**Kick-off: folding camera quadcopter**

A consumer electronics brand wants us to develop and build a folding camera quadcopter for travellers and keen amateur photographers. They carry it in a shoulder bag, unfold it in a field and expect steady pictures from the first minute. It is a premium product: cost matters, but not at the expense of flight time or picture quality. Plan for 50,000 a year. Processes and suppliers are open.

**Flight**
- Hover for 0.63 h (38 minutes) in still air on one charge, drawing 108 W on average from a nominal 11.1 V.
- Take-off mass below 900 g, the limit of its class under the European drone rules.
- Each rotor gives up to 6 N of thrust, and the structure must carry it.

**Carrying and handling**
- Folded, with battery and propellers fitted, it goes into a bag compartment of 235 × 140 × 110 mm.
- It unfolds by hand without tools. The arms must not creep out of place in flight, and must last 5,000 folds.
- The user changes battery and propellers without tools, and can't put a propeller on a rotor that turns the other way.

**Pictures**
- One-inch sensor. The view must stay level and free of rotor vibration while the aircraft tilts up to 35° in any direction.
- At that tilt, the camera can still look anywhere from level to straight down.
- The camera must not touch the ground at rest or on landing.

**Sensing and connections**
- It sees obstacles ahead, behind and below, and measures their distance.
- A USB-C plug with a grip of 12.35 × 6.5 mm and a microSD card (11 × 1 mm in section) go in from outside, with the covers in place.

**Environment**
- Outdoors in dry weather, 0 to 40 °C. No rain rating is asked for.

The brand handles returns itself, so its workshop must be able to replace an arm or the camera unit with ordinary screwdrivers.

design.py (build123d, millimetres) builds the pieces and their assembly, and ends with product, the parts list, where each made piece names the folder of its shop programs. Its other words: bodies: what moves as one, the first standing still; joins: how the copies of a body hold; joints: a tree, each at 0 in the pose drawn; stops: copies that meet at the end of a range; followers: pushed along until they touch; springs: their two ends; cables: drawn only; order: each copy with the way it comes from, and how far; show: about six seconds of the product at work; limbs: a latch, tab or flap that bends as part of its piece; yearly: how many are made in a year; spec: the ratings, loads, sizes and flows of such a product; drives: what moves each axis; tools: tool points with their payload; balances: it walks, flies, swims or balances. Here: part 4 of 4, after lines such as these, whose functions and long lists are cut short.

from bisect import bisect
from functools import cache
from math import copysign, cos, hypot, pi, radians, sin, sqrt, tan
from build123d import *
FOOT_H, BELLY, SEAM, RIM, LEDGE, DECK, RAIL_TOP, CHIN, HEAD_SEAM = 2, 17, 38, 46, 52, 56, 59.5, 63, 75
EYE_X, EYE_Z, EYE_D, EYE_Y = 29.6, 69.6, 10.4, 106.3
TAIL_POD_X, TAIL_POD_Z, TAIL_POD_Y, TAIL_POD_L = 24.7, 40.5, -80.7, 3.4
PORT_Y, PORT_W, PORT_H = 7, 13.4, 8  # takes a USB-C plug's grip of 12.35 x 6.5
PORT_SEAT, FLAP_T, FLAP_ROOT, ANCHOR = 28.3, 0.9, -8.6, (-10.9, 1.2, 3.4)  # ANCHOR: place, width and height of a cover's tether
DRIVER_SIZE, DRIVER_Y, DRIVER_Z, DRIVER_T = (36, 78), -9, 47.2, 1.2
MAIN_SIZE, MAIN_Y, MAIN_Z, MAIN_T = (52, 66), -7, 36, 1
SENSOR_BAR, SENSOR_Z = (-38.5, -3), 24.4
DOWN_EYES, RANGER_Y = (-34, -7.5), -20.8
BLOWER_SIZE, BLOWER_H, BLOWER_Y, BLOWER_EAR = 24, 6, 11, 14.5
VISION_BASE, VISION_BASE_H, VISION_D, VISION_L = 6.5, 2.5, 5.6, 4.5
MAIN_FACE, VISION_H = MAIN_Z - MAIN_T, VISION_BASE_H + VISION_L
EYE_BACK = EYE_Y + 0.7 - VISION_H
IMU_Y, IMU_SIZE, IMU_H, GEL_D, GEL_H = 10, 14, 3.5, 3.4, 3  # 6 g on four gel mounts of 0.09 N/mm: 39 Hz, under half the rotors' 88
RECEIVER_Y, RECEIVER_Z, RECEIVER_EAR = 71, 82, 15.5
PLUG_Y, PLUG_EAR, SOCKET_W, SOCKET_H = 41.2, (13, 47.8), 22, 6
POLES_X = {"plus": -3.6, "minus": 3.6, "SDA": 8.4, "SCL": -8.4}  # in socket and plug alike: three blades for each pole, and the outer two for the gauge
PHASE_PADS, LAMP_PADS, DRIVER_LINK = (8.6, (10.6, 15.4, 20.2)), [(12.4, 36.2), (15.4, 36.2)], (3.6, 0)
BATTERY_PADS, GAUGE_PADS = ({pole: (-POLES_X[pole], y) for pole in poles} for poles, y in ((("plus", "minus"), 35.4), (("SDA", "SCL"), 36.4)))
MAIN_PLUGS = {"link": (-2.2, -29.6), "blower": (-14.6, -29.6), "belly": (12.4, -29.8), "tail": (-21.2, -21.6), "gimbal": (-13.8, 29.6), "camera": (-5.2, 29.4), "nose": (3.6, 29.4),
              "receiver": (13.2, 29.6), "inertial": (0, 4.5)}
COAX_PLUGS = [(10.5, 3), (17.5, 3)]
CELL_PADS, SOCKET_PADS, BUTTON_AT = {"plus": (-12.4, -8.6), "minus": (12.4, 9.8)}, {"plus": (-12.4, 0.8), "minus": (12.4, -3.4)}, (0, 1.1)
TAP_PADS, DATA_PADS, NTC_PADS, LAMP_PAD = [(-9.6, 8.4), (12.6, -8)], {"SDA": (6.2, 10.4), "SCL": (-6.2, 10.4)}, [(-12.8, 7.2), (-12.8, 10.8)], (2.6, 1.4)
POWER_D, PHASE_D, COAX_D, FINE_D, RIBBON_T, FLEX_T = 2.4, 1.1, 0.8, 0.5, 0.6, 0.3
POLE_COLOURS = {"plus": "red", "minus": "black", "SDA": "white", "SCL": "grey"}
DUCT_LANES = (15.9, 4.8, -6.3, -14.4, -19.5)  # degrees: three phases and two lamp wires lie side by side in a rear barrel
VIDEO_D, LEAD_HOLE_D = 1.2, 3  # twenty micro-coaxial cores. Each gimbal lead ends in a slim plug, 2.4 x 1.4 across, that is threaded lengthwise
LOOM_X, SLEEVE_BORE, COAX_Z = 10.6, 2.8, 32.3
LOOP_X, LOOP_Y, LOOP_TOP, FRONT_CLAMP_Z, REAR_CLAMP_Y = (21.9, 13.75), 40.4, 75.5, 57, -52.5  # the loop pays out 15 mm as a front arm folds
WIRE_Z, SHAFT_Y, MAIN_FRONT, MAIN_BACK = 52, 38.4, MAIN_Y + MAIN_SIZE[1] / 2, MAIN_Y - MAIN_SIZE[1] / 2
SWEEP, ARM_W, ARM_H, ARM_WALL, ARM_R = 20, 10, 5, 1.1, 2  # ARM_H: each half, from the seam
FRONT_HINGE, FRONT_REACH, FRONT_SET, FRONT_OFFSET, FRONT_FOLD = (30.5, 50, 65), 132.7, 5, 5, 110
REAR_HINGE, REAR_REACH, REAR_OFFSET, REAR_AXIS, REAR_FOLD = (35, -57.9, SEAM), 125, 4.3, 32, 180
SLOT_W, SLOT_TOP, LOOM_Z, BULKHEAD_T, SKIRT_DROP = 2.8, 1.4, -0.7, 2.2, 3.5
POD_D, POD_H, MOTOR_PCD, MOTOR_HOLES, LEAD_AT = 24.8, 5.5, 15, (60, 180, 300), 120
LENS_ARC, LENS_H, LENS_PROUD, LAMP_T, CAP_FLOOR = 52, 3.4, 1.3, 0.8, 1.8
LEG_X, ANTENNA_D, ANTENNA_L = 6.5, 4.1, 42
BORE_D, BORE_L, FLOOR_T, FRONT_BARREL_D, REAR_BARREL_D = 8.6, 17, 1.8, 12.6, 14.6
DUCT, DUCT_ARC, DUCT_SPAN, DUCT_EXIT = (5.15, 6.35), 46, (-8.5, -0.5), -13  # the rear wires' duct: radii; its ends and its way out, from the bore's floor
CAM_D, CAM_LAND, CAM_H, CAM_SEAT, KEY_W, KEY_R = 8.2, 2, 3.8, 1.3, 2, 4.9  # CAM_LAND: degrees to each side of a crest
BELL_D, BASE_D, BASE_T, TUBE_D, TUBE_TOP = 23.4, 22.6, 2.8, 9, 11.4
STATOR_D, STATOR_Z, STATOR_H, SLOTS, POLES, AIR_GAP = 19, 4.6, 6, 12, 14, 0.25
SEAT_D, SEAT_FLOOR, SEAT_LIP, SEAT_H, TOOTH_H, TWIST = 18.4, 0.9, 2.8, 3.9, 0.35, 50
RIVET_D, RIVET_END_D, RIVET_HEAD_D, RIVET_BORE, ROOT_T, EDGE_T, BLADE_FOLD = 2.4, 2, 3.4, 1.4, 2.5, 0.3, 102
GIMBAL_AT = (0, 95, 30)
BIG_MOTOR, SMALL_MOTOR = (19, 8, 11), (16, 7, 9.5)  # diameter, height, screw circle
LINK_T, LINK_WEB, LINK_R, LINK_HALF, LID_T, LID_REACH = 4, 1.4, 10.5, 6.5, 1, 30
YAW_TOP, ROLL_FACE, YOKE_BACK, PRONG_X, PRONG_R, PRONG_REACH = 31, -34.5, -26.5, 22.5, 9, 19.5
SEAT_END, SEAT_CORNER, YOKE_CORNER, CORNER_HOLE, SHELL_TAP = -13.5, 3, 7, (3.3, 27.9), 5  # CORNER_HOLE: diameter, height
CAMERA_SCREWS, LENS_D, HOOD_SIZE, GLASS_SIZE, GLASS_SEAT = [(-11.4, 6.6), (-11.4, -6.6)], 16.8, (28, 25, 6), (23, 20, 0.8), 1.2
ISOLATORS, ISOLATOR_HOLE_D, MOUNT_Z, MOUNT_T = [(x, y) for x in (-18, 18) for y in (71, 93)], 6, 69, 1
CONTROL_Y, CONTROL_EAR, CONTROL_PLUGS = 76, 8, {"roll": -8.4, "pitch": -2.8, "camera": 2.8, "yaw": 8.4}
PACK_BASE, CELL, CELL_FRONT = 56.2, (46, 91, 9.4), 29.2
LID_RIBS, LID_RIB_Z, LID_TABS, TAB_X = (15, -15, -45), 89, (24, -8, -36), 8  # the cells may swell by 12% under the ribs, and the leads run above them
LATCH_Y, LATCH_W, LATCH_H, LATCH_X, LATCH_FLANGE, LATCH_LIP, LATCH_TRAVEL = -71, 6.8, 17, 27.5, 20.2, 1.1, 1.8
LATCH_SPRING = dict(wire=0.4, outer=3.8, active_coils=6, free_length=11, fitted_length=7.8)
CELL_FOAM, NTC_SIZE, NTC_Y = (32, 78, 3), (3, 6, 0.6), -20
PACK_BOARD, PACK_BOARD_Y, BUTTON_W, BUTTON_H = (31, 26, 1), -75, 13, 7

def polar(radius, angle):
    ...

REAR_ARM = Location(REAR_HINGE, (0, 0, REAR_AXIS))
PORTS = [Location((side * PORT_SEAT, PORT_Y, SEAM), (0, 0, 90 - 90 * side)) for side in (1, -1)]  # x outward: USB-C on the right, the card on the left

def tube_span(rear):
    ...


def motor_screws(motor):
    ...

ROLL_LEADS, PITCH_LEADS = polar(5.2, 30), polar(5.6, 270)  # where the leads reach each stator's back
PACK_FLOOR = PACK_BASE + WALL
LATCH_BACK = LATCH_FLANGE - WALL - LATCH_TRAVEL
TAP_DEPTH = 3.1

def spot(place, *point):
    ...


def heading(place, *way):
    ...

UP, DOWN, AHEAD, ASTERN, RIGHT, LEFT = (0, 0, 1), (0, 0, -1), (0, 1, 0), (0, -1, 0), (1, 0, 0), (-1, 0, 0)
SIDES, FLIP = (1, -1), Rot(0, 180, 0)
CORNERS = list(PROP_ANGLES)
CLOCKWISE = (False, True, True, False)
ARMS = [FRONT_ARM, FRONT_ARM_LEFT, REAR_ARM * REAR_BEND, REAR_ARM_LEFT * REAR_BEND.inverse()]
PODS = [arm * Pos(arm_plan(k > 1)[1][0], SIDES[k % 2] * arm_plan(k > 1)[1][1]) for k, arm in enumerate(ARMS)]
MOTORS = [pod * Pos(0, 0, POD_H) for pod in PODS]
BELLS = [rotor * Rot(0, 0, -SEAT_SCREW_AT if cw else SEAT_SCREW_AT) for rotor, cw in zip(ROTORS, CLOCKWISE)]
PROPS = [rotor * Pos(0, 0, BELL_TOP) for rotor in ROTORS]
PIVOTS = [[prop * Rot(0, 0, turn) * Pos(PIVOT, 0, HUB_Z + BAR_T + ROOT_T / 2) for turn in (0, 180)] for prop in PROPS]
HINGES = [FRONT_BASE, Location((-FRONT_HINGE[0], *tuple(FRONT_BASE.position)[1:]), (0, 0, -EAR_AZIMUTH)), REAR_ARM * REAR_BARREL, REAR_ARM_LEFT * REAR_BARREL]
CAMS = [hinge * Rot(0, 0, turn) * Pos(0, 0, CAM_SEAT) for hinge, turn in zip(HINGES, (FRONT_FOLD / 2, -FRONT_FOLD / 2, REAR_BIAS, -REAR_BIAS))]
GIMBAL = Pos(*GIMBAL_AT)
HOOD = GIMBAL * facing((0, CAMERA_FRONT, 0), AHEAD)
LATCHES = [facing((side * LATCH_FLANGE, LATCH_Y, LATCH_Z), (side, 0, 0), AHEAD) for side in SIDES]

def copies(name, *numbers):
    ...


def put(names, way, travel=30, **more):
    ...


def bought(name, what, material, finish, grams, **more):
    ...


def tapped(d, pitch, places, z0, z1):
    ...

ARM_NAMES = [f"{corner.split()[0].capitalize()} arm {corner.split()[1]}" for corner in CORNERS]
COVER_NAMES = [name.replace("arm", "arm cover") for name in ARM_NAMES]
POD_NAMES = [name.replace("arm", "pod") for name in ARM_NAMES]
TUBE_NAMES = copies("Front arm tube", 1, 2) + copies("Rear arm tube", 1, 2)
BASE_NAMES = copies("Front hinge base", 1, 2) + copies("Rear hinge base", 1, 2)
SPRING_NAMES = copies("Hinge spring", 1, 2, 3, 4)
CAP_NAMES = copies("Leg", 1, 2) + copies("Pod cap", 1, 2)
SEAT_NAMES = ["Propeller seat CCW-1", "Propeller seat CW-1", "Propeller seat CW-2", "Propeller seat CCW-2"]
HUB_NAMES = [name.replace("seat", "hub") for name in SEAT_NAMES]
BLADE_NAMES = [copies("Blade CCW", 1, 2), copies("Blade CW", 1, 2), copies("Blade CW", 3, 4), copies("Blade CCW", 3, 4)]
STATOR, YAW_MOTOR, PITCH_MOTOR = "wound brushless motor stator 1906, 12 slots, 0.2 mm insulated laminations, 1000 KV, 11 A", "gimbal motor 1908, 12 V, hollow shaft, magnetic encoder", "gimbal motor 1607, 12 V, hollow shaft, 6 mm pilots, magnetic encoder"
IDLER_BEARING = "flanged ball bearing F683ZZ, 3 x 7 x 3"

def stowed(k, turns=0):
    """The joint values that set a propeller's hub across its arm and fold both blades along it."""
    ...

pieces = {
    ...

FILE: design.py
    **bought("Pitch motor rotor", PITCH_MOTOR, "aluminium and steel", "grey anodised", 3.2, threads=tapped(1.6, 0.35, motor_screws(SMALL_MOTOR), SMALL_MOTOR[1], SMALL_MOTOR[1] - TAP_DEPTH)),
    **bought("Gimbal controller", "three-axis gimbal controller module 12 V 1 A", "FR4", "green", 3, threads=tapped(1.6, 0.35, [(side * CONTROL_EAR, 0) for side in SIDES], 0, 3.5)),
    **bought("Camera module", "camera module, 1-inch 20 MP, 29 mm equivalent f/2.8 to f/11, with gyro and micro-coaxial leads, 5 V 1.5 W", "glass and aluminium", "black plastic", 22),
    **bought("Cover glass", "coated cover glass 23 x 20 x 0.8", "glass", "clear", 0.9),
    **bought("Vision camera", "vision camera module 6.5 x 6.5, 3.3 V 0.1 W", "plastic and glass", "black plastic", 0.5),
    **bought("Ranger", "time-of-flight ranger module 3.3 V 0.1 W", "plastic and glass", "black plastic", 0.9),
    **bought("Satellite receiver", "satellite receiver module with 20 mm patch and compass, 3.3 V 0.2 W", "ceramic and FR4", "#c9bda4 plastic", 9),
    **bought("Antenna", "sleeve dipole antenna 2.4 / 5.8 GHz, 4.1 x 42", "brass", "brass", 1),
    **bought("Blower", "blower fan 24 x 24 x 6, 5 V 0.5 W", "PBT", "black plastic", 4),
    **bought("Processor", "image processor with stacked memory, BGA 14 x 14, 4.5 W", "silicon and epoxy", "black plastic", 0.7),
    **bought("Thermal pad", "thermal pad 12 x 12 x 1.5", "silicone", "#8fa3b8 rubber", 0.6),
    **bought("Cell", "lithium polymer pouch cell 944691, 3.71 V, 6175 mAh", "lithium polymer", "aluminium", 88),
    **bought("Battery socket", "blade socket, 8 way, 50 A", "PBT and copper", "black plastic", 3), **bought("Battery plug", "blade plug, 8 way, 50 A", "PBT and copper", "black plastic", 2.5),
    **bought("Lead sleeve", "silicone sleeve 2.8 x 3.4", "silicone", "black rubber", 0.01), **bought("Cable clamp", "self-adhesive cable clip 4.2 x 2.7", "nylon", "black plastic", 0.05),
    **bought("Shaft shim", "shim ring 3 x 5 x 0.2", "stainless steel", "stainless steel", 0.02), **bought("Shaft sleeve", "nylon sleeve 3.3 x 3.9 x 11", "nylon", "black plastic", 0.04),
    **bought("Blower seal", "self-adhesive foam ring 18 x 23.5 x 3", "foam", "black rubber", 0.05),

    **bought("Thermistor", "film thermistor NTC 10k with leads, 3 x 6", "polyimide", "#b8792a plastic", 0.05), **bought("Cell foam", "self-adhesive foam pad 32 x 78 x 3", "foam", "black rubber", 0.4),
    **bought("Inertial unit", "six-axis inertial module with barometer on a brass carrier, 14 x 14, 3.3 V 0.02 W", "brass and FR4", "brass", 6),
    **bought("Gel mount", "self-adhesive silicone gel mount 3.4 x 3", "silicone", "#8fa3b8 rubber", 0.03),
    **bought("Board thermistor", "chip thermistor NTC 10k, 1.6 x 0.8 x 0.8", "ceramic", "black plastic", 0.005),
    **bought("USB socket", "USB-C socket, sunk mounting, 8.94 x 3.26 x 7.3", "PBT and steel", "nickel", 0.9),
    **bought("Card socket", "microSD socket, push-push, 15.2 x 14 x 1.85", "PBT and steel", "nickel", 0.6),
    **bought("Thrust washer", "PTFE-faced thrust washer 3.1 x 5 x 0.5", "bronze and PTFE", "bronze", 0.04),
    **bought("Blade washer", "curved spring washer 2.7 x 5 x 0.1, 0.5 free, 3 N at 0.3", "stainless spring steel 301", "stainless steel", 0.01, flexible=True),  # 2 N mm on its blade
    **bought("Pilot bush", "dowel bush 4.4 x 6 x 2.4", "steel", "steel", 0.25),
    **bought("Idler outer ring", IDLER_BEARING, "steel", "steel", 0.3), **bought("Idler inner ring", IDLER_BEARING, "steel", "steel", 0.15),
    # Every machine screw comes with a patch of thread lock.
    **{name: {"bought": what} for what, names in {
        "BEARING 683": ["Bearing outer ring", "Bearing inner ring"], "DIN6799 2.3": ["Hinge clip", "Shaft clip"], "ISO2338 3x8": ["Idler pin"], "ISO2338 1.5x5": ["Shell dowel"], "FOOT 6x2": ["Foot"],
        "TAPPING 2x5": ["Hinge cover screw"], "TAPPING 2x6": ["Cover screw", "Board screw"], "TAPPING 2x8": ["Rear hinge screw", "Bracket screw"], "TAPPING 2x12": ["Heat plate screw"],
        "ISO4762 M2x10": ["Motor screw"], "ISO4762 M2x5": ["Blower screw", "Camera screw"], "ISO7045 M2x5": ["Front hinge screw"], "ISO7045 M1.6x3": ["Seat screw", "Plate screw"], "ISO7045 M1.6x4": ["Stator screw", "Rotor screw", "Controller screw"],
    }.items() for name in names},
}

bodies = {
    "frame": ["Frame-1"],
    "yaw arm": ["Yaw arm-1", "Gimbal motor rotor-1", "Gimbal motor stator-2", "Shaft sleeve-1", *copies("Yaw arm cover", 1, 2), *copies("Rotor screw", 1, 2, 3), *copies("Stator screw", 1, 2, 3)],
    "roll yoke": ["Roll yoke-1", "Gimbal motor rotor-2", "Pitch motor stator-1", "Idler outer ring-1", "Pilot bush-1", "Shaft sleeve-2", *copies("Yoke cover", 1, 2), *copies("Rotor screw", 4, 5, 6), *copies("Stator screw", 4, 5, 6)],
    "camera": ["Camera shell right-1", "Camera shell left-1", "Camera module-1", "Lens hood-1", "Cover glass-1", "Pitch motor rotor-1", "Idler pin-1", "Idler inner ring-1",
               "Shaft sleeve-3", *copies("Shell dowel", 1, 2), *copies("Camera screw", 1, 2), *copies("Rotor screw", 7, 8, 9)],
    "battery": ["Battery tray-1", "Battery lid-1", "Battery board-1", "Board thermistor-2", "Battery socket-1", "Power button-1", "Thermistor-1", "Cell foam-1", *copies("Cell", 1, 2, 3), *copies("Latch spring", 1, 2)],
}
joints = [
    {"name": "yaw", "type": "hinge", "on": "frame", "moves": "yaw arm", "at": spot(GIMBAL, 0, 0, YAW_TOP + 4), "axis": UP, "range": [-90, 90]},
    {"name": "roll", "type": "hinge", "on": "yaw arm", "moves": "roll yoke", "at": spot(GIMBAL, 0, ROLL_FACE + 4, 0), "axis": AHEAD, "range": [-45, 45]},
    {"name": "pitch", "type": "hinge", "on": "roll yoke", "moves": "camera", "at": spot(GIMBAL, 0, 0, 0), "axis": RIGHT, "range": [-135, 45]},
    {"name": "battery", "type": "slide", "on": "frame", "moves": "battery", "at": [0, 0, DECK], "axis": ASTERN, "range": [0, 115], "comes_out": True,
     "after": {"right latch": LATCH_TRAVEL, "left latch": LATCH_TRAVEL}, "holds_by": ["Battery latch-1", "Frame-1"]},
]
# The gimbal's speeds are those of steadying the view; the pilot's commands are held to 30 degrees a second.
drives = [
    {"joint": "yaw", "by": ["Gimbal motor stator-1", "Gimbal motor rotor-1"], "rated": 0.012, "peak": 0.025, "speed": 120},
    {"joint": "roll", "by": ["Gimbal motor stator-2", "Gimbal motor rotor-2"], "rated": 0.012, "peak": 0.025, "speed": 120},
    {"joint": "pitch", "by": ["Pitch motor stator-1", "Pitch motor rotor-1"], "rated": 0.007, "peak": 0.015, "speed": 120},
]
joins = [
    ["Processor-1", "Main board-1", "solder"], ["Shield can-1", "Main board-1", "solder"],
    ["USB socket-1", "Main board-1", "solder"], ["Card socket-1", "Main board-1", "solder"],
    ["Board thermistor-1", "Driver board-1", "solder"], ["Board thermistor-2", "Battery board-1", "solder"],
    *([f"Gel mount-{n}", other, "glue"] for n in (1, 2, 3, 4) for other in ("Main board-1", "Inertial unit-1")),
    ["Thermal pad-1", "Heat plate-1", "glue"],  # it clings by its own tack, and is squeezed by a fifth
    ["Ranger-1", "Heat plate-1", "glue"], ["Blower seal-1", "Blower-1", "glue"], *([f"Antenna-{n}", f"Leg-{n}", "glue"] for n in (1, 2)),
    *([f"Vision camera-{n}", holder, "glue"] for n, holder in enumerate(["Nose bracket-1"] * 2 + ["Tail bracket-1"] * 2 + ["Heat plate-1"] * 2, 1)),
    ["Nose bezel-1", "Nose bracket-1", "glue"], *([f"Tail pod-{n}", "Tail bracket-1", "glue"] for n in (1, 2)),
    *([f"Foot-{n}", holder, "glue"] for n, holder in enumerate(copies("Leg", 1, 2) + ["Bottom cover-1"] * 2, 1)),
    *([f"Yaw arm cover-{n}", "Yaw arm-1", "glue"] for n in (1, 2)), *([f"Yoke cover-{n}", "Roll yoke-1", "glue"] for n in (1, 2)),  # adhesive film that peels for service
    *([f"Shaft sleeve-{n}", rotor, "glue"] for n, rotor in enumerate([*copies("Gimbal motor rotor", 1, 2), "Pitch motor rotor-1"], 1)),
    ["Idler outer ring-1", "Roll yoke-1", "press"],  # a light press with retaining compound
    ["Idler pin-1", "Camera shell left-1", "glue"], ["Idler pin-1", "Idler inner ring-1", "press"], ["Pilot bush-1", "Roll yoke-1", "press"],
    *([f"Shell dowel-{n}", "Camera shell right-1", "press"] for n in (1, 2)),
    ["Camera module-1", "Camera shell right-1", "glue"],  # with thermal adhesive, on its ribs
    ["Lens hood-1", "Camera shell right-1", "glue"], ["Lens hood-1", "Camera shell left-1", "glue"], ["Cover glass-1", "Lens hood-1", "glue"],
    ["Battery lid-1", "Battery tray-1", "weld"],  # by ultrasound; the bead that melts away is left out
    ["Cell-1", "Battery tray-1", "glue"], ["Cell-2", "Cell-1", "glue"], ["Cell-3", "Cell-2", "glue"], ["Cell foam-1", "Cell-3", "glue"], ["Thermistor-1", "Cell-2", "glue"],  # double-sided tape
]
stops, followers, springs, arm_groups, prop_groups, prop_steps = [], [], [], [], [], []

for k, corner in enumerate(CORNERS):
    n, arm, hinge, rear = k + 1, f"{ARM_NAMES[k]}-1", HINGES[k], k > 1
    low, high, pod, hub = 2 * n - 1, 2 * n, f"{POD_NAMES[k]}-1", HUB_NAMES[k]
    motor_screw_names, axis = copies("Motor screw", 3 * n - 2, 3 * n - 1, 3 * n), heading(hinge, 0, 0, 1)
    back, inward, fold = heading(hinge, 0, 0, -1), heading(ARMS[k], -1, 0, 0), REAR_FOLD if rear else FRONT_FOLD
    bodies[f"{corner} arm"] = [arm, TUBE_NAMES[k], pod, f"{COVER_NAMES[k]}-1", CAP_NAMES[k], SPRING_NAMES[k], *motor_screw_names, *copies("Bearing outer ring", low, high),
                               *(f"{name}-{n}" for name in ["Lamp lens", "Lamp board", "Motor base", "Stator stack", "Stator windings", "Lead sleeve"] + ([] if rear else ["Antenna", "Foot"]))]
    bodies[f"{corner} cam"] = [f"Hinge cam-{n}"]
    bodies[f"{corner} rotor"] = [SEAT_NAMES[k], hub, *(f"{name}-{n}" for name in ("Motor bell", "Magnet ring", "Motor shaft", "Shaft shim", "Shaft clip", "Propeller spring", "Hub bar")),
                                 *(name for kind in ("Bearing inner ring", "Seat screw", "Blade rivet", "Blade washer") for name in copies(kind, low, high))]
    # The blades are folded along their arms first, then the rear arms, then the front ones.
    joints += [
        {"name": f"{corner} fold", "type": "hinge", "on": "frame", "moves": f"{corner} arm", "at": spot(hinge, 0, 0, 4), "axis": axis if k in (1, 2) else back, "range": [0, fold],
         "after": stowed(k) if rear else {**stowed(k), **stowed(k + 2), f"{CORNERS[k + 2]} fold": REAR_FOLD},
         "holds_by": [f"Hinge cam-{n}", BASE_NAMES[k]], "lifted": True},
        {"name": f"{corner} cam", "type": "slide", "on": f"{corner} arm", "moves": f"{corner} cam", "at": spot(CAMS[k], 0, 0, 2), "axis": axis, "range": [-0.3, 2.4]},
        {"name": f"{corner} rotor", "type": "hinge", "on": f"{corner} arm", "moves": f"{corner} rotor", "at": spot(MOTORS[k], 0, 0, TUBE_TOP / 2), "axis": DOWN if CLOCKWISE[k] else UP},
    ]
    for number, (name, pivot) in enumerate(zip(BLADE_NAMES[k], PIVOTS[k]), 1):
        bodies[f"{corner} blade {number}"] = [name]
        joints.append({"name": f"{corner} blade {number}", "type": "hinge", "on": f"{corner} rotor", "moves": f"{corner} blade {number}", "at": spot(pivot, 0, 0, 0), "axis": UP,
                       "range": [-BLADE_FOLD, BLADE_FOLD], "holds_by": [f"Blade washer-{2 * k + number}", name]})  # the spin flings it straight
        stops += [{"joint": f"{corner} blade {number}", "at": end, "between": [name, hub]} for end in (-BLADE_FOLD, BLADE_FOLD)]
    stops += [{"joint": f"{corner} fold", "at": end, "between": [arm, BASE_NAMES[k]]} for end in (0, fold)]
    followers.append({"joint": f"{corner} cam", "between": [f"Hinge cam-{n}", BASE_NAMES[k]], "toward": -1})
    springs.append({"copy": SPRING_NAMES[k], "from": [f"{corner} cam", spot(CAMS[k], 0, 0, CAM_H)], "to": [f"{corner} arm", spot(hinge, 0, 0, BORE_L)]})
    drives.append({"joint": f"{corner} rotor", "by": [f"Stator stack-{n}", f"Magnet ring-{n}"], "rated": 0.04, "peak": 0.1, "speed": 54000})
    joins += [[TUBE_NAMES[k], arm, "glue"], [TUBE_NAMES[k], pod, "glue"], [f"{COVER_NAMES[k]}-1", pod, "glue"],  # epoxy, in a jig that sets the twist
              [f"Hinge pin-{n}", BASE_NAMES[k], "press"], [f"Propeller spring-{n}", SEAT_NAMES[k], "press"],
              [f"Stator stack-{n}", f"Motor base-{n}", "glue"], [f"Magnet ring-{n}", f"Motor bell-{n}", "glue"], [f"Motor shaft-{n}", f"Motor bell-{n}", "press"],
              [f"Lead sleeve-{n}", f"Motor base-{n}", "glue"], [f"Cable clamp-{n}", "Frame-1", "glue"], *([f"Blade rivet-{m}", hub, "stake"] for m in (low, high)),
              [hub, SEAT_NAMES[k], "snap"],  # a sprung bayonet in which nothing bends: push, twist, and the lugs rise behind a tooth
              *([f"Bearing outer ring-{m}", f"Motor base-{n}", "press"] for m in (low, high)),  # a light press onto a shoulder, with retaining compound
              *([f"Bearing inner ring-{m}", f"Motor shaft-{n}", "press"] for m in (low, high))]  # a transition fit, held between the bell and the clip
    arm_groups += [
        {"group": f"{corner} bell", "steps": [put(f"Motor bell-{n}", UP), put(f"Motor shaft-{n}", UP), put(f"Magnet ring-{n}", DOWN), put(SEAT_NAMES[k], UP), put(copies("Seat screw", low, high), UP),
                                              put(f"Propeller spring-{n}", UP)]},
        # A hollow anvil backs the upper bearing through the empty lower seat while the shaft goes in; the lower bearing follows, pushed on both rings.
        {"group": f"{corner} motor", "steps": [
            put(f"Motor base-{n}", UP), put([f"Bearing outer ring-{high}", f"Bearing inner ring-{high}"], UP), put(f"Lead sleeve-{n}", UP), put([f"Stator stack-{n}", f"Stator windings-{n}"], UP),
            put(f"@{corner} bell", UP), put([f"Bearing outer ring-{low}", f"Bearing inner ring-{low}"], DOWN), put(f"Shaft shim-{n}", DOWN), put(f"Shaft clip-{n}", heading(BELLS[k], -1, 0, 0))]},
        *([] if rear else [{"group": f"{corner} leg", "steps": [put(CAP_NAMES[k], UP), put(f"Antenna-{n}", UP, 70), put(f"Foot-{n}", DOWN)]}]),
        {"group": f"{corner} arm", "steps": [
            put(pod, UP), put(f"@{corner} motor", UP), put(TUBE_NAMES[k], inward), put(arm, inward), put(f"{COVER_NAMES[k]}-1", DOWN), put(f"Lamp lens-{n}", DOWN), put(f"Lamp board-{n}", DOWN),
            put(CAP_NAMES[k] if rear else f"@{corner} leg", DOWN), put(motor_screw_names, DOWN, 80), put(SPRING_NAMES[k], back), put(f"Hinge cam-{n}", back), put(BASE_NAMES[k], back),
            put(f"Thrust washer-{n}", axis), put(f"Hinge pin-{n}", axis, 40), put(f"Hinge clip-{n}", heading(hinge, 1, 0, 0))]},
    ]
    prop_groups.append({"group": f"{corner} propeller", "steps": [put(hub, UP), put(BLADE_NAMES[k], UP), put(copies("Blade washer", low, high), UP), put(f"Hub bar-{n}", UP), put(copies("Blade rivet", low, high), UP)]})
    prop_steps.append(put(f"@{corner} propeller", UP, turn={"at": spot(PROPS[k], 0, 0, 0), "axis": DOWN if CLOCKWISE[k] else UP, "angle": TWIST}))

latch_groups, limbs = [], []
for n, (side, place) in enumerate(zip(("right", "left"), LATCHES), 1):
    bodies[f"{side} latch"] = [f"Battery latch-{n}"]
    limbs.append({"name": f"{side} port cover", "of": f"Port cover-{n}", "box": [[-2, FLAP_ROOT, -PORT_H - 2], [3, PORT_W, 1]], "at": spot(PORTS[n - 1], FLAP_T / 2, FLAP_ROOT, -PORT_H / 2), "axis": DOWN, "range": [0, 90]})
    joints.append({"name": f"{side} latch", "type": "slide", "on": "battery", "moves": f"{side} latch", "at": spot(place, 0, 0, 0), "axis": heading(place, 0, 0, -1), "range": [0, LATCH_TRAVEL]})
    stops += [{"joint": f"{side} latch", "at": end, "between": [f"Battery latch-{n}", "Battery tray-1"]} for end in (0, LATCH_TRAVEL)]
    seat = LATCH_BACK - LATCH_FLANGE
    springs.append({"copy": f"Latch spring-{n}", "from": ["battery", spot(place, 0, 0, seat)], "to": [f"{side} latch", spot(place, 0, 0, seat + LATCH_SPRING["fitted_length"])]})
    latch_groups.append({"group": f"{side} latch", "steps": [put(f"Battery latch-{n}", UP), put(f"Latch spring-{n}", heading(place, 0, 0, -1))]})

order = [
    *arm_groups, *prop_groups, *latch_groups,
    {"group": "camera", "steps": [
        put("Camera shell right-1", UP), put(["Pitch motor stator-1", "Pitch motor rotor-1"], RIGHT), put(copies("Rotor screw", 7, 8, 9), LEFT), put("Camera module-1", LEFT),
        put(copies("Shell dowel", 1, 2), LEFT), put("Camera shell left-1", LEFT), put(copies("Camera screw", 1, 2), LEFT), put("Lens hood-1", AHEAD), put("Cover glass-1", AHEAD)]},
    {"group": "yoke", "steps": [put("Roll yoke-1", UP), put(["Gimbal motor stator-2", "Gimbal motor rotor-2"], ASTERN), put(copies("Rotor screw", 4, 5, 6), AHEAD, 40)]},
    {"group": "idler", "steps": [put(["Idler outer ring-1", "Idler inner ring-1"], UP), put("Idler pin-1", LEFT)]},
    # Bush and idler line the pitch axis up before its stator is screwed fast. The leads are threaded before the covers go on.
    {"group": "gimbal", "steps": [
        put("Yaw arm-1", UP), put(["Gimbal motor stator-1", "Gimbal motor rotor-1"], UP), put(copies("Rotor screw", 1, 2, 3), DOWN), put("@yoke", AHEAD, 60),
        put(copies("Stator screw", 1, 2, 3), ASTERN), put("Shaft sleeve-2", ASTERN),
        put("@camera", AHEAD, 40), put("Pilot bush-1", RIGHT), put("@idler", LEFT), put(copies("Stator screw", 4, 5, 6), RIGHT), put("Shaft sleeve-3", RIGHT),
        put("Yoke cover-1", RIGHT), put("Yoke cover-2", LEFT), put("Yaw arm cover-2", ASTERN), {"put": ["Yaw arm cover-1"], "path": [[0, 0, -3], [0, 60, 0]]}]},
    {"group": "gimbal mount", "steps": [put("Gimbal plate-1", UP), put("Gimbal controller-1", UP), put(copies("Controller screw", 1, 2), DOWN)]},
    {"group": "driver board", "steps": [put("Driver board-1", UP), put("Board thermistor-1", DOWN)]},
    {"group": "battery board", "steps": [put("Battery board-1", UP), put("Board thermistor-2", ASTERN)]},
    {"group": "main board", "steps": [put("Main board-1", UP), put(["Processor-1", "Shield can-1", "USB socket-1", "Card socket-1"], DOWN), put(copies("Gel mount", 1, 2, 3, 4), UP), put("Inertial unit-1", UP)]},
    {"group": "cooler", "steps": [put("Heat plate-1", UP), put("Thermal pad-1", UP), put(["Blower-1", "Ranger-1", *copies("Vision camera", 5, 6)], DOWN), put(copies("Blower screw", 1, 2), DOWN), put("Blower seal-1", DOWN)]},
    {"group": "nose", "steps": [put("Nose bracket-1", UP), put(copies("Vision camera", 1, 2), AHEAD), put("Nose bezel-1", AHEAD)]},
    {"group": "tail", "steps": [put("Tail bracket-1", UP), put(copies("Vision camera", 3, 4), AHEAD), put(copies("Tail pod", 1, 2), ASTERN)]},
    {"group": "belly", "steps": [put("Bottom cover-1", UP), put(copies("Port cover", 1, 2), UP), put(copies("Foot", 3, 4), DOWN)]},
    {"group": "top", "steps": [put("Top cover-1", UP), put("Satellite receiver-1", DOWN), put(copies("Board screw", 7, 8), DOWN)]},
    {"group": "battery", "steps": [
        put("Battery tray-1", UP), put("Battery socket-1", UP), put("Cell-1", UP), put("Cell-2", UP), put("Thermistor-1", UP), put("Cell-3", UP), put("Cell foam-1", UP),
        put("@battery board", UP), put("Power button-1", UP),
        put("@right latch", UP), put("@left latch", UP), put("Battery lid-1", UP)]},
    {"group": "aircraft", "steps": [
        put("Frame-1", UP), put("@front right arm", UP, 100), put("@front left arm", UP, 100), put(copies("Front hinge screw", 1, 2, 3, 4), DOWN),
        put("@rear right arm", DOWN, 50), put("@rear left arm", DOWN, 50), put(copies("Rear hinge screw", 1, 2, 3, 4), DOWN),
        put(["Hinge cover right-1", "Hinge cover left-1"], DOWN), put(copies("Hinge cover screw", 1, 2), DOWN),
        put(copies("Cable clamp", 1, 2), UP), put("Battery plug-1", UP), put(copies("Board screw", 5, 6), UP), put(copies("Cable clamp", 3, 4), DOWN),
        put("@driver board", DOWN), put(copies("Board screw", 1, 2, 3, 4), DOWN),
        put(copies("Isolator", 1, 2, 3, 4), UP), put("@gimbal mount", UP), put("@gimbal", DOWN, 60), put(copies("Plate screw", 1, 2, 3), UP), put("Shaft sleeve-1", UP),
        put("@nose", UP), put(copies("Bracket screw", 1, 2), UP), put("@top", UP), put(copies("Cover screw", 6, 7, 8), DOWN, 90),
        put("@tail", DOWN), put(copies("Bracket screw", 3, 4), DOWN),
        # Every lead now hangs in the hull, and is plugged into the bare main board from below; the cooler's two leads go in through its notches.
        put("@main board", DOWN), put("@cooler", DOWN), put(copies("Heat plate screw", 1, 2, 3, 4), DOWN),
        put("@belly", DOWN, 40), put(copies("Cover screw", 1, 2, 3, 4, 5), DOWN, 45), *prop_steps]},
    # Aircraft and battery slide together; the catches press the latches in as they pass.
    put("@battery", UP), put("@aircraft", AHEAD, 130, aside={f"Battery latch-{n}": [-side * LATCH_TRAVEL, 0, 0] for n, side in enumerate(SIDES, 1)}),
]


# ======================================================================== Wiring

def on(body, place, *points):
    return [(body, (place * Pos(*point)).position) for point in points]


def fixed(*points, body="frame"):
    return on(body, Location(), *points)


def legs(route):
    return [(end - start).normalized() for (_, start), (_, end) in zip(route, route[1:])]


def strand(route, *offset):
    """The route of one wire of a bundle, which starts at offset from the bundle's middle."""
    ways, shift, corners = legs(route), Vector(offset), []
    for (body, point), come, go in zip(route, ways[:1] + ways, ways + ways[-1:]):
        shift -= come * (shift.dot(come + go) / come.dot(come + go))
        corners.append((body, point + shift))
    return corners


def twin(route, *offset):
    """Two fine wires side by side."""
    return [(FINE_D, colour, strand(route, *(Vector(offset) * side * FINE_D / 2))) for colour, side in (("red", 1), ("black", -1))]


def handed(route, side):
    """The route, or with side = -1 its twin on the left."""
    return [(body if side > 0 else body.replace("right", "left"), Vector(side * point.X, point.Y, point.Z)) for body, point in route]


def cable(d, colour, route):
    """A cable along a route of corners (body, point), each bent to a little over three diameters."""
    ways = legs(route)
    through = [(*route[0], ways[0])]
    for (body, point), come, go in zip(route[1:], ways, ways[1:]):
        reach = max(3.1 * d * tan(radians(come.get_angle(go)) / 2), 0.6)
        through += [(body, point - come * reach, come), (body, point + go * reach, go)]
    through.append((*route[-1], ways[-1]))
    return {"d": d, "finish": f"{colour} rubber", "through": [[body, [round(v, 2) for v in point], [round(v, 3) for v in way]] for body, point, way in through]}


def duct_lane(body, lane, depth):
    """A wire's way from a rear root through the barrel's duct, lane degrees from the duct's middle, and out of it inside the hull."""
    y, z = polar(sum(DUCT) / 2, lane - 90)
    return on(body, ARMS[2], (5.8, 0.55 * y - 0.3, z)) + on(body, REAR_ARM, (1.9 + 0.3 * y, y, z), (DUCT_EXIT + 1.3, y, z), (DUCT_EXIT + 1.3, y, -depth))


def arm_wires(rear, hand):
    """Three phases, told apart by their colours, and two lamp wires of an arm, laid out on the right; at the front also the antenna's lead, as far as the main board's edge."""
    k, way, half = 2 * rear, -1 if rear else 1, PHASE_D / 2 + 0.02
    body, (x, y), middle = f"{CORNERS[k]} arm", polar(MOTOR_PCD / 2, -way * LEAD_AT), 0 if rear else FRONT_SET
    loom = on(body, PODS[k], (x, y, POD_H + STATOR_Z - 1), (x, y, 1.4), (-13.5, y, 1.4)) + on(body, ARMS[k], (tube_span(rear)[1] + 3.5, middle, LOOM_Z))
    if rear:
        loom += on(body, ARMS[k], (12.4, middle, LOOM_Z), (9, middle, -3.3))
        inside = fixed((LOOM_X, -58.5, 24), (LOOM_X, -58.5, WIRE_Z), (LOOM_X, -49.5, WIRE_Z), (LOOM_X, -36, WIRE_Z))
    else:
        loom += on(body, ARMS[k], (15.2, middle, LOOM_Z), (6.2, 7.55, LOOM_Z), (-4.6, 7.55, LOOM_Z))
        loom += fixed((LOOP_X[0], LOOP_Y, 65.6), (LOOP_X[0], LOOP_Y, LOOP_TOP), (LOOP_X[1], LOOP_Y, LOOP_TOP), (LOOP_X[1], LOOP_Y, 48.4), (11.8, 34, 48.4), (LOOM_X, 26, WIRE_Z), (LOOM_X, 17, WIRE_Z))
    corners = ((-1, 1), (-1, -1), (1, -1), (1, 1))
    lamp, *phases = (strand(loom, *heading(PODS[k], u * half, v * way * half, 0)) for u, v in corners)
    lamps = twin(lamp[2:None if rear else -2], *heading(PODS[k], 0, 1, 0))
    if rear:
        lamp, *ends = (strand(inside, u * half, v * half, 0) for u, v in corners)
        phases = [phase[:-1] + duct_lane(body, lane, 13.6 - lane / 10) + end for phase, lane, end in zip(phases, DUCT_LANES, ends)]
        lamps = [(d, colour, run[:-1] + duct_lane(body, lane, 15.6) + end[:-1]) for (d, colour, run), lane, (_, _, end) in zip(lamps, DUCT_LANES[3:], twin(lamp, *RIGHT))]
    drop = lambda x, y: fixed((x, DRIVER_Y + way * y, WIRE_Z), (x, DRIVER_Y + way * y, DRIVER_Z))
    wires = [(PHASE_D, colour, phase + drop(PHASE_PADS[0], row)) for phase, row, colour in zip(phases, PHASE_PADS[1], ("black", "grey", "white"))]
    for (d, colour, run), side, pad in zip(lamps, SIDES, LAMP_PADS):
        wires.append((d, colour, on(body, PODS[k], (LAMP_PAD[0], hand * side * LAMP_PAD[1], LAMP_T + d / 2), (-4, side * d / 2 - way * 3.8, 1.6)) + run + drop(*pad)))
    if not rear:
        coax = on(body, PODS[k], (LEG_X, 0, FOOT_H + ARM_WALL + ANTENNA_L - FRONT_HINGE[2]), (2.5, 0, -4), (-3, -3.4, 3))
        wires.append((COAX_D, "grey", coax + strand(loom[2:11], 0, 0, 1.6)[:-1] + fixed((LOOP_X[1], LOOP_Y + 1.6, 46), (10, 39, 41), (10, 39, COAX_Z))))
    return wires


def main_plug(name, z):
    return -MAIN_PLUGS[name][0], MAIN_Y + MAIN_PLUGS[name][1], z


def gimbal_wires():
    """A motor lead and an encoder lead for each axis, the camera's video lead, and its gyro's lead to the controller; all but the yaw's run through the hollow shafts."""
    # They twist only in the shafts' sleeves. In the links' other holes a dab of silicone, left out here, holds them off the metal
    deck, top, back = MOUNT_Z + MOUNT_T + 4.7, YAW_TOP - LINK_T + 0.7, ROLL_FACE - LINK_T + 0.7
    above, low, beside, outside = deck + 1.5, MAIN_FACE - 1.6, (VIDEO_D + FINE_D) / 2 + 0.03, PRONG_X + LINK_T - 0.7
    loom = fixed((0, CONTROL_Y + 13, above), (0, GIMBAL_AT[1], above)) + on("yaw arm", GIMBAL, (0, 0, top), (0, -14, top), (0, -24, CORNER_HOLE[1]), (0, back, CORNER_HOLE[1]), (0, back, 0))
    yoke = on("roll yoke", GIMBAL, (0, -23.4, 0), (15.6, -23.4, 0), (19.4, -17.9, 0), (outside, -14.6, 0), (outside, 0, 0)) + on("camera", GIMBAL, (10.5, 0, 0))
    plug = lambda name, shift=0: fixed((CONTROL_PLUGS[name] + shift, CONTROL_Y + 6, deck))
    feed = fixed(main_plug("camera", low), (5.6, SHAFT_Y, low), (5.6, SHAFT_Y, 66.2), (5.6, 54, 66.2), (5.2, 63, above + 0.8), (1, CONTROL_Y + 4, above + 0.8))
    wires = [(VIDEO_D, "black", feed + loom + yoke), (FINE_D, "black", plug("camera") + strand(loom, 1.35, 0, 0) + strand(yoke, 0.6, 0, 0.65))]
    for side in SIDES:
        roll, pitch = (plug(name, side * FINE_D) + strand(loom, x * beside, 0, side * FINE_D / 2) for name, x in (("roll", -1), ("pitch", 1)))
        x, z = -ROLL_LEADS[0] + side * FINE_D / 2, ROLL_LEADS[1]
        wires += [(FINE_D, "black", roll[:-1] + on("yaw arm", GIMBAL, (x, back, 11), (x, back, z), (x, ROLL_FACE, z))),
                  (FINE_D, "black", pitch + strand(yoke, 0, 0, side * beside)[:-2] + on("roll yoke", GIMBAL, *((x, PITCH_LEADS[1], side * beside) for x in (outside, PRONG_X))))]
    return wires + twin(plug("yaw") + fixed((16.5, CONTROL_Y + 6, deck), (16.5, CONTROL_Y + 6, 66.6), (8.1, GIMBAL_AT[1] - 5, 66.6)), *AHEAD)


def sensor_wires():
    """A flexible circuit for each stereo pair, with a link of its own for each camera, and one for the inertial unit."""
    low, tail, under = MAIN_FACE - 1.2, TAIL_POD_Y - TAIL_POD_L + 0.6 + VISION_H, SENSOR_Z - 0.8
    nose = fixed(main_plug("nose", low), (-5.6, SHAFT_Y, low), (-5.6, SHAFT_Y, 65.4), (-5.6, 58, 65.4))
    rear = fixed(main_plug("tail", low), (25.6, -31, low), (25.8, -49, low), (4, -52, 30))
    to_eye = fixed((12, 60.5, 65.4), (24.5, 67, 65.4), (24.5, 89.4, 65.4), (31, 91.5, 66), (EYE_X, 96, EYE_Z), (EYE_X, EYE_BACK, EYE_Z))
    to_tail = fixed((6, -66, 26), (TAIL_POD_X, tail + 1.4, 27), (TAIL_POD_X, tail + 1.4, TAIL_POD_Z), (TAIL_POD_X, tail, TAIL_POD_Z))
    routes = [trunk + handed(branch, side) for trunk, branch in ((nose, to_eye), (rear, to_tail)) for side in SIDES]
    down = fixed(main_plug("belly", low), main_plug("belly", under), (-6, main_plug("belly", 0)[1], under))
    routes += [down + fixed((-6, y, under), (-VISION_BASE / 2 - 0.65 * (y == RANGER_Y), y, under)) for y in (*DOWN_EYES, RANGER_Y)]
    edge, high = IMU_Y - IMU_SIZE / 2, MAIN_Z + GEL_H + 1.2
    routes.append(fixed((0, edge, high), (0, edge - 2.4, high + 2.2), main_plug("inertial", high + 2.2), main_plug("inertial", MAIN_Z + 1)))
    return [(FLEX_T, "#b8792a", route) for route in routes]


def board_wires():
    """From the battery's plug to the driver board, from there to the main board, and on to the gimbal controller, the satellite receiver and the blower."""
    under, face, low = HEAD_SEAM - SOCKET_H, DRIVER_Z - DRIVER_T, MAIN_FACE - 1.5
    loop = lambda x, y, z: fixed((-x, PLUG_Y + 1, under), (-x, PLUG_Y + 1, z), (-x, DRIVER_Y + y, z), (-x, DRIVER_Y + y, face))
    link, gimbal, blower, receiver = (-MAIN_PLUGS[name][0] for name in ("link", "gimbal", "blower", "receiver"))
    shaft = lambda x, at: fixed((x, MAIN_FRONT, low), (x, 29, low), (at, 34, low), (at, SHAFT_Y, low), (at, SHAFT_Y, 66.2), (at, 55, 66.2))
    control = shaft(gimbal, 7.1) + fixed((7.1, 62, 74.4), (6, CONTROL_Y - 9, 74.4))
    fan = fixed((blower, MAIN_BACK, low), (blower, MAIN_BACK - 3.5, low), (blower, MAIN_BACK - 3.5, 26.5), (21, -35, 26.5), (21, 3, 26.5), (BLOWER_SIZE / 2, 3, 26.5))
    return [*((POWER_D, POLE_COLOURS[pole], loop(*pad, 38.3)) for pole, pad in BATTERY_PADS.items()), *((COAX_D, POLE_COLOURS[pole], loop(*pad, 42)) for pole, pad in GAUGE_PADS.items()),
            (RIBBON_T, "black", fixed((-DRIVER_LINK[0], DRIVER_Y, face - 1), (-DRIVER_LINK[0], DRIVER_Y, 38.5), (link, -34, 38.5), (link, MAIN_BACK - 4, 38.5), (link, MAIN_BACK - 4, low), (link, MAIN_BACK, low))),
            (RIBBON_T, "black", shaft(receiver, -7.1) + fixed((-7.1, 60, RECEIVER_Z - 1), (-7.1, RECEIVER_Y - 7, RECEIVER_Z - 1))),
            *twin(strand(control, 0, 0, FINE_D / 2), *RIGHT), *twin(strand(control, 0, 0, -FINE_D / 2), *RIGHT), *twin(fan, *RIGHT)]


def pack_wires():
    """Three cells in series to the board, their taps and their thermistor, and from the board to the socket, in the lid's spine above the cells' foam."""
    pack = lambda *points: fixed(*points, body="battery")
    pad = lambda x, y, ahead=0: (x, PACK_BOARD_Y + ahead, PACK_FLOOR + PACK_BOARD[1] / 2 + y)
    tab = lambda side, k, out=3.8, aside=0: (side * (TAB_X + aside), CELL_FRONT - CELL[1] - out, PACK_FLOOR + (k + 0.5) * CELL[2])
    over, gap, flank = LID_RIB_Z + 1.6, CELL_FRONT + 2.5, -CELL[0] / 2 - FINE_D
    wires = [(POWER_D, POLE_COLOURS[pole], pack(start, pad(*CELL_PADS[pole]))) for pole, start in (("plus", tab(-1, 0, aside=3)), ("minus", tab(1, 2, aside=3)))]
    wires += [(POWER_D, "black", pack(tab(side, k, 2.4), tab(side, k + 1, 2.4))) for side, k in ((1, 0), (-1, 1))]
    wires += [(COAX_D, "white", pack(start, pad(*at, 3), pad(*at))) for start, at in zip((tab(-1, 2, aside=3.5), tab(1, 0, aside=3.5)), TAP_PADS)]
    spine = lambda pole, y: [(POLES_X[pole], y, over), (POLES_X[pole], gap, over), (POLES_X[pole], gap, HEAD_SEAM)]
    wires += [(POWER_D, POLE_COLOURS[pole], pack(pad(*at), pad(*at, 7.5), *spine(pole, PACK_BOARD_Y + 7.5))) for pole, at in SOCKET_PADS.items()]
    wires += [(COAX_D, POLE_COLOURS[pole], pack(pad(*at), pad(*at, 4), (POLES_X[pole], PACK_BOARD_Y + 4, over - 2.6), *spine(pole, -60))) for pole, at in DATA_PADS.items()]
    for side, at in zip((-1, 1), NTC_PADS):
        start, z = tab(0, 1)[2] + side * FINE_D, pad(*at)[2]
        wires.append((FINE_D, "white", pack((flank, NTC_Y - NTC_SIZE[1] / 2, start), (flank, -63, z), pad(*at, 4.5), pad(*at))))
    return wires


# Rail   Source                                           Feeds                                                            Cable
# 11.1 V three cells, through a 60 A fuse and four        driver board, 43.5 A peak, 10 A in the hover                     2 mm2 pairs, blade socket and plug
#        switches in the plus lead (the button wakes
#        their monitor, and opens them to cut all drives)
# 11.1 V driver board, one three-phase bridge each        four rotor motors, sensorless, limited to 10.5 A each            three 0.35 mm2 FEP wires in each arm
# 11.1 V driver board, through a 2 A fuse                 main board, 1.5 A; with four throttle signals and the bus of     12-way ribbon
#                                                         the gauge and of the bridges' supervisor
# 11.1 V main board, through a 0.75 A resettable fuse     gimbal controller, 1 A peak                                      two wires, and two for data
# 11.1 V gimbal controller, one bridge and input each     yaw, roll and pitch motors, 0.3 A each, and their encoders       a 3-core and a 4-core lead each
# 3.3 V  gimbal controller                                the camera's gyro                                                a micro-coaxial lead
# 5 V    main board converter, 2 A                        camera 0.3 A, blower 0.1 A                                       micro-coaxial lead, two wires
# 3.3 V  main board converter, 2 A                        six vision cameras, ranger, inertial unit, receiver, radio,      flexible circuits, 6-way ribbon, two wires to
#                                                         card, flash, the processor's ports and four lamps: 0.9 A         each lamp, a coaxial lead to each antenna
# 1.8 V  main board regulator, 0.6 A                      the processor's camera links and clock, 0.1 A                    on the board
# 1.1 V  main board converter, 2 A                        the processor's stacked memory, 0.5 A                            on the board
# 1 V    main board converter, 5 A                        the processor's core, 4.5 A peak                                 on the board
wires = [*gimbal_wires(), *sensor_wires(), *board_wires(), *pack_wires()]
for side, (x, y) in zip(SIDES, COAX_PLUGS):
    for d, colour, route in arm_wires(False, side) + arm_wires(True, side):
        plug = fixed((-x, MAIN_FRONT + 2, COAX_Z), (-x, MAIN_Y + y, COAX_Z), (-x, MAIN_Y + y - 1, MAIN_FACE - 1.4)) if d == COAX_D else []
        wires.append((d, colour, handed(route, side) + plug))
cables = [cable(*wire) for wire in wires]


def spin(turns):
    return {f"{corner} rotor": 360 * turns for corner in CORNERS}


product = {
    "name": "Folding camera quadcopter",
    "yearly": 50000,
    "pieces": pieces,
    "bodies": bodies,
    "joins": joins,
    "joints": joints,
    "stops": stops,
    "followers": followers,
    "springs": springs,
    "limbs": limbs,
    "drives": drives,
    "tools": [{"on": "Cover glass-1", "at": spot(HOOD, 0, 0, HOOD_SIZE[2]), "payload_kg": 0}],
    "balances": True,
    "cables": cables,
    "order": order,
    "show": [
        {"move": {**spin(2), "pitch": -90}, "seconds": 1.2, "steady": True},
        {"move": {**spin(4), "pitch": 0, "yaw": 60, "roll": 25}, "seconds": 1.2, "steady": True},
        {"move": {**spin(6), "pitch": 20, "yaw": -60, "roll": -25}, "seconds": 1.2, "steady": True},
        {"move": {**{name: value for k in range(4) for name, value in stowed(k, 6).items()}, "pitch": 0, "yaw": 0, "roll": 0}, "seconds": 1},
        {"move": {"rear right fold": REAR_FOLD, "rear left fold": REAR_FOLD}, "seconds": 1},
        {"move": {"front right fold": FRONT_FOLD, "front left fold": FRONT_FOLD}, "seconds": 1},
    ],
    "spec": {"grams": 835, "volts": 11.1, "watts": 108, "run_hours": 0.63,
             "loads": [{"on": f"Motor base-{n}", "newtons": 6, "way": UP} for n in (1, 3)]},  # a rotor's full thrust
}
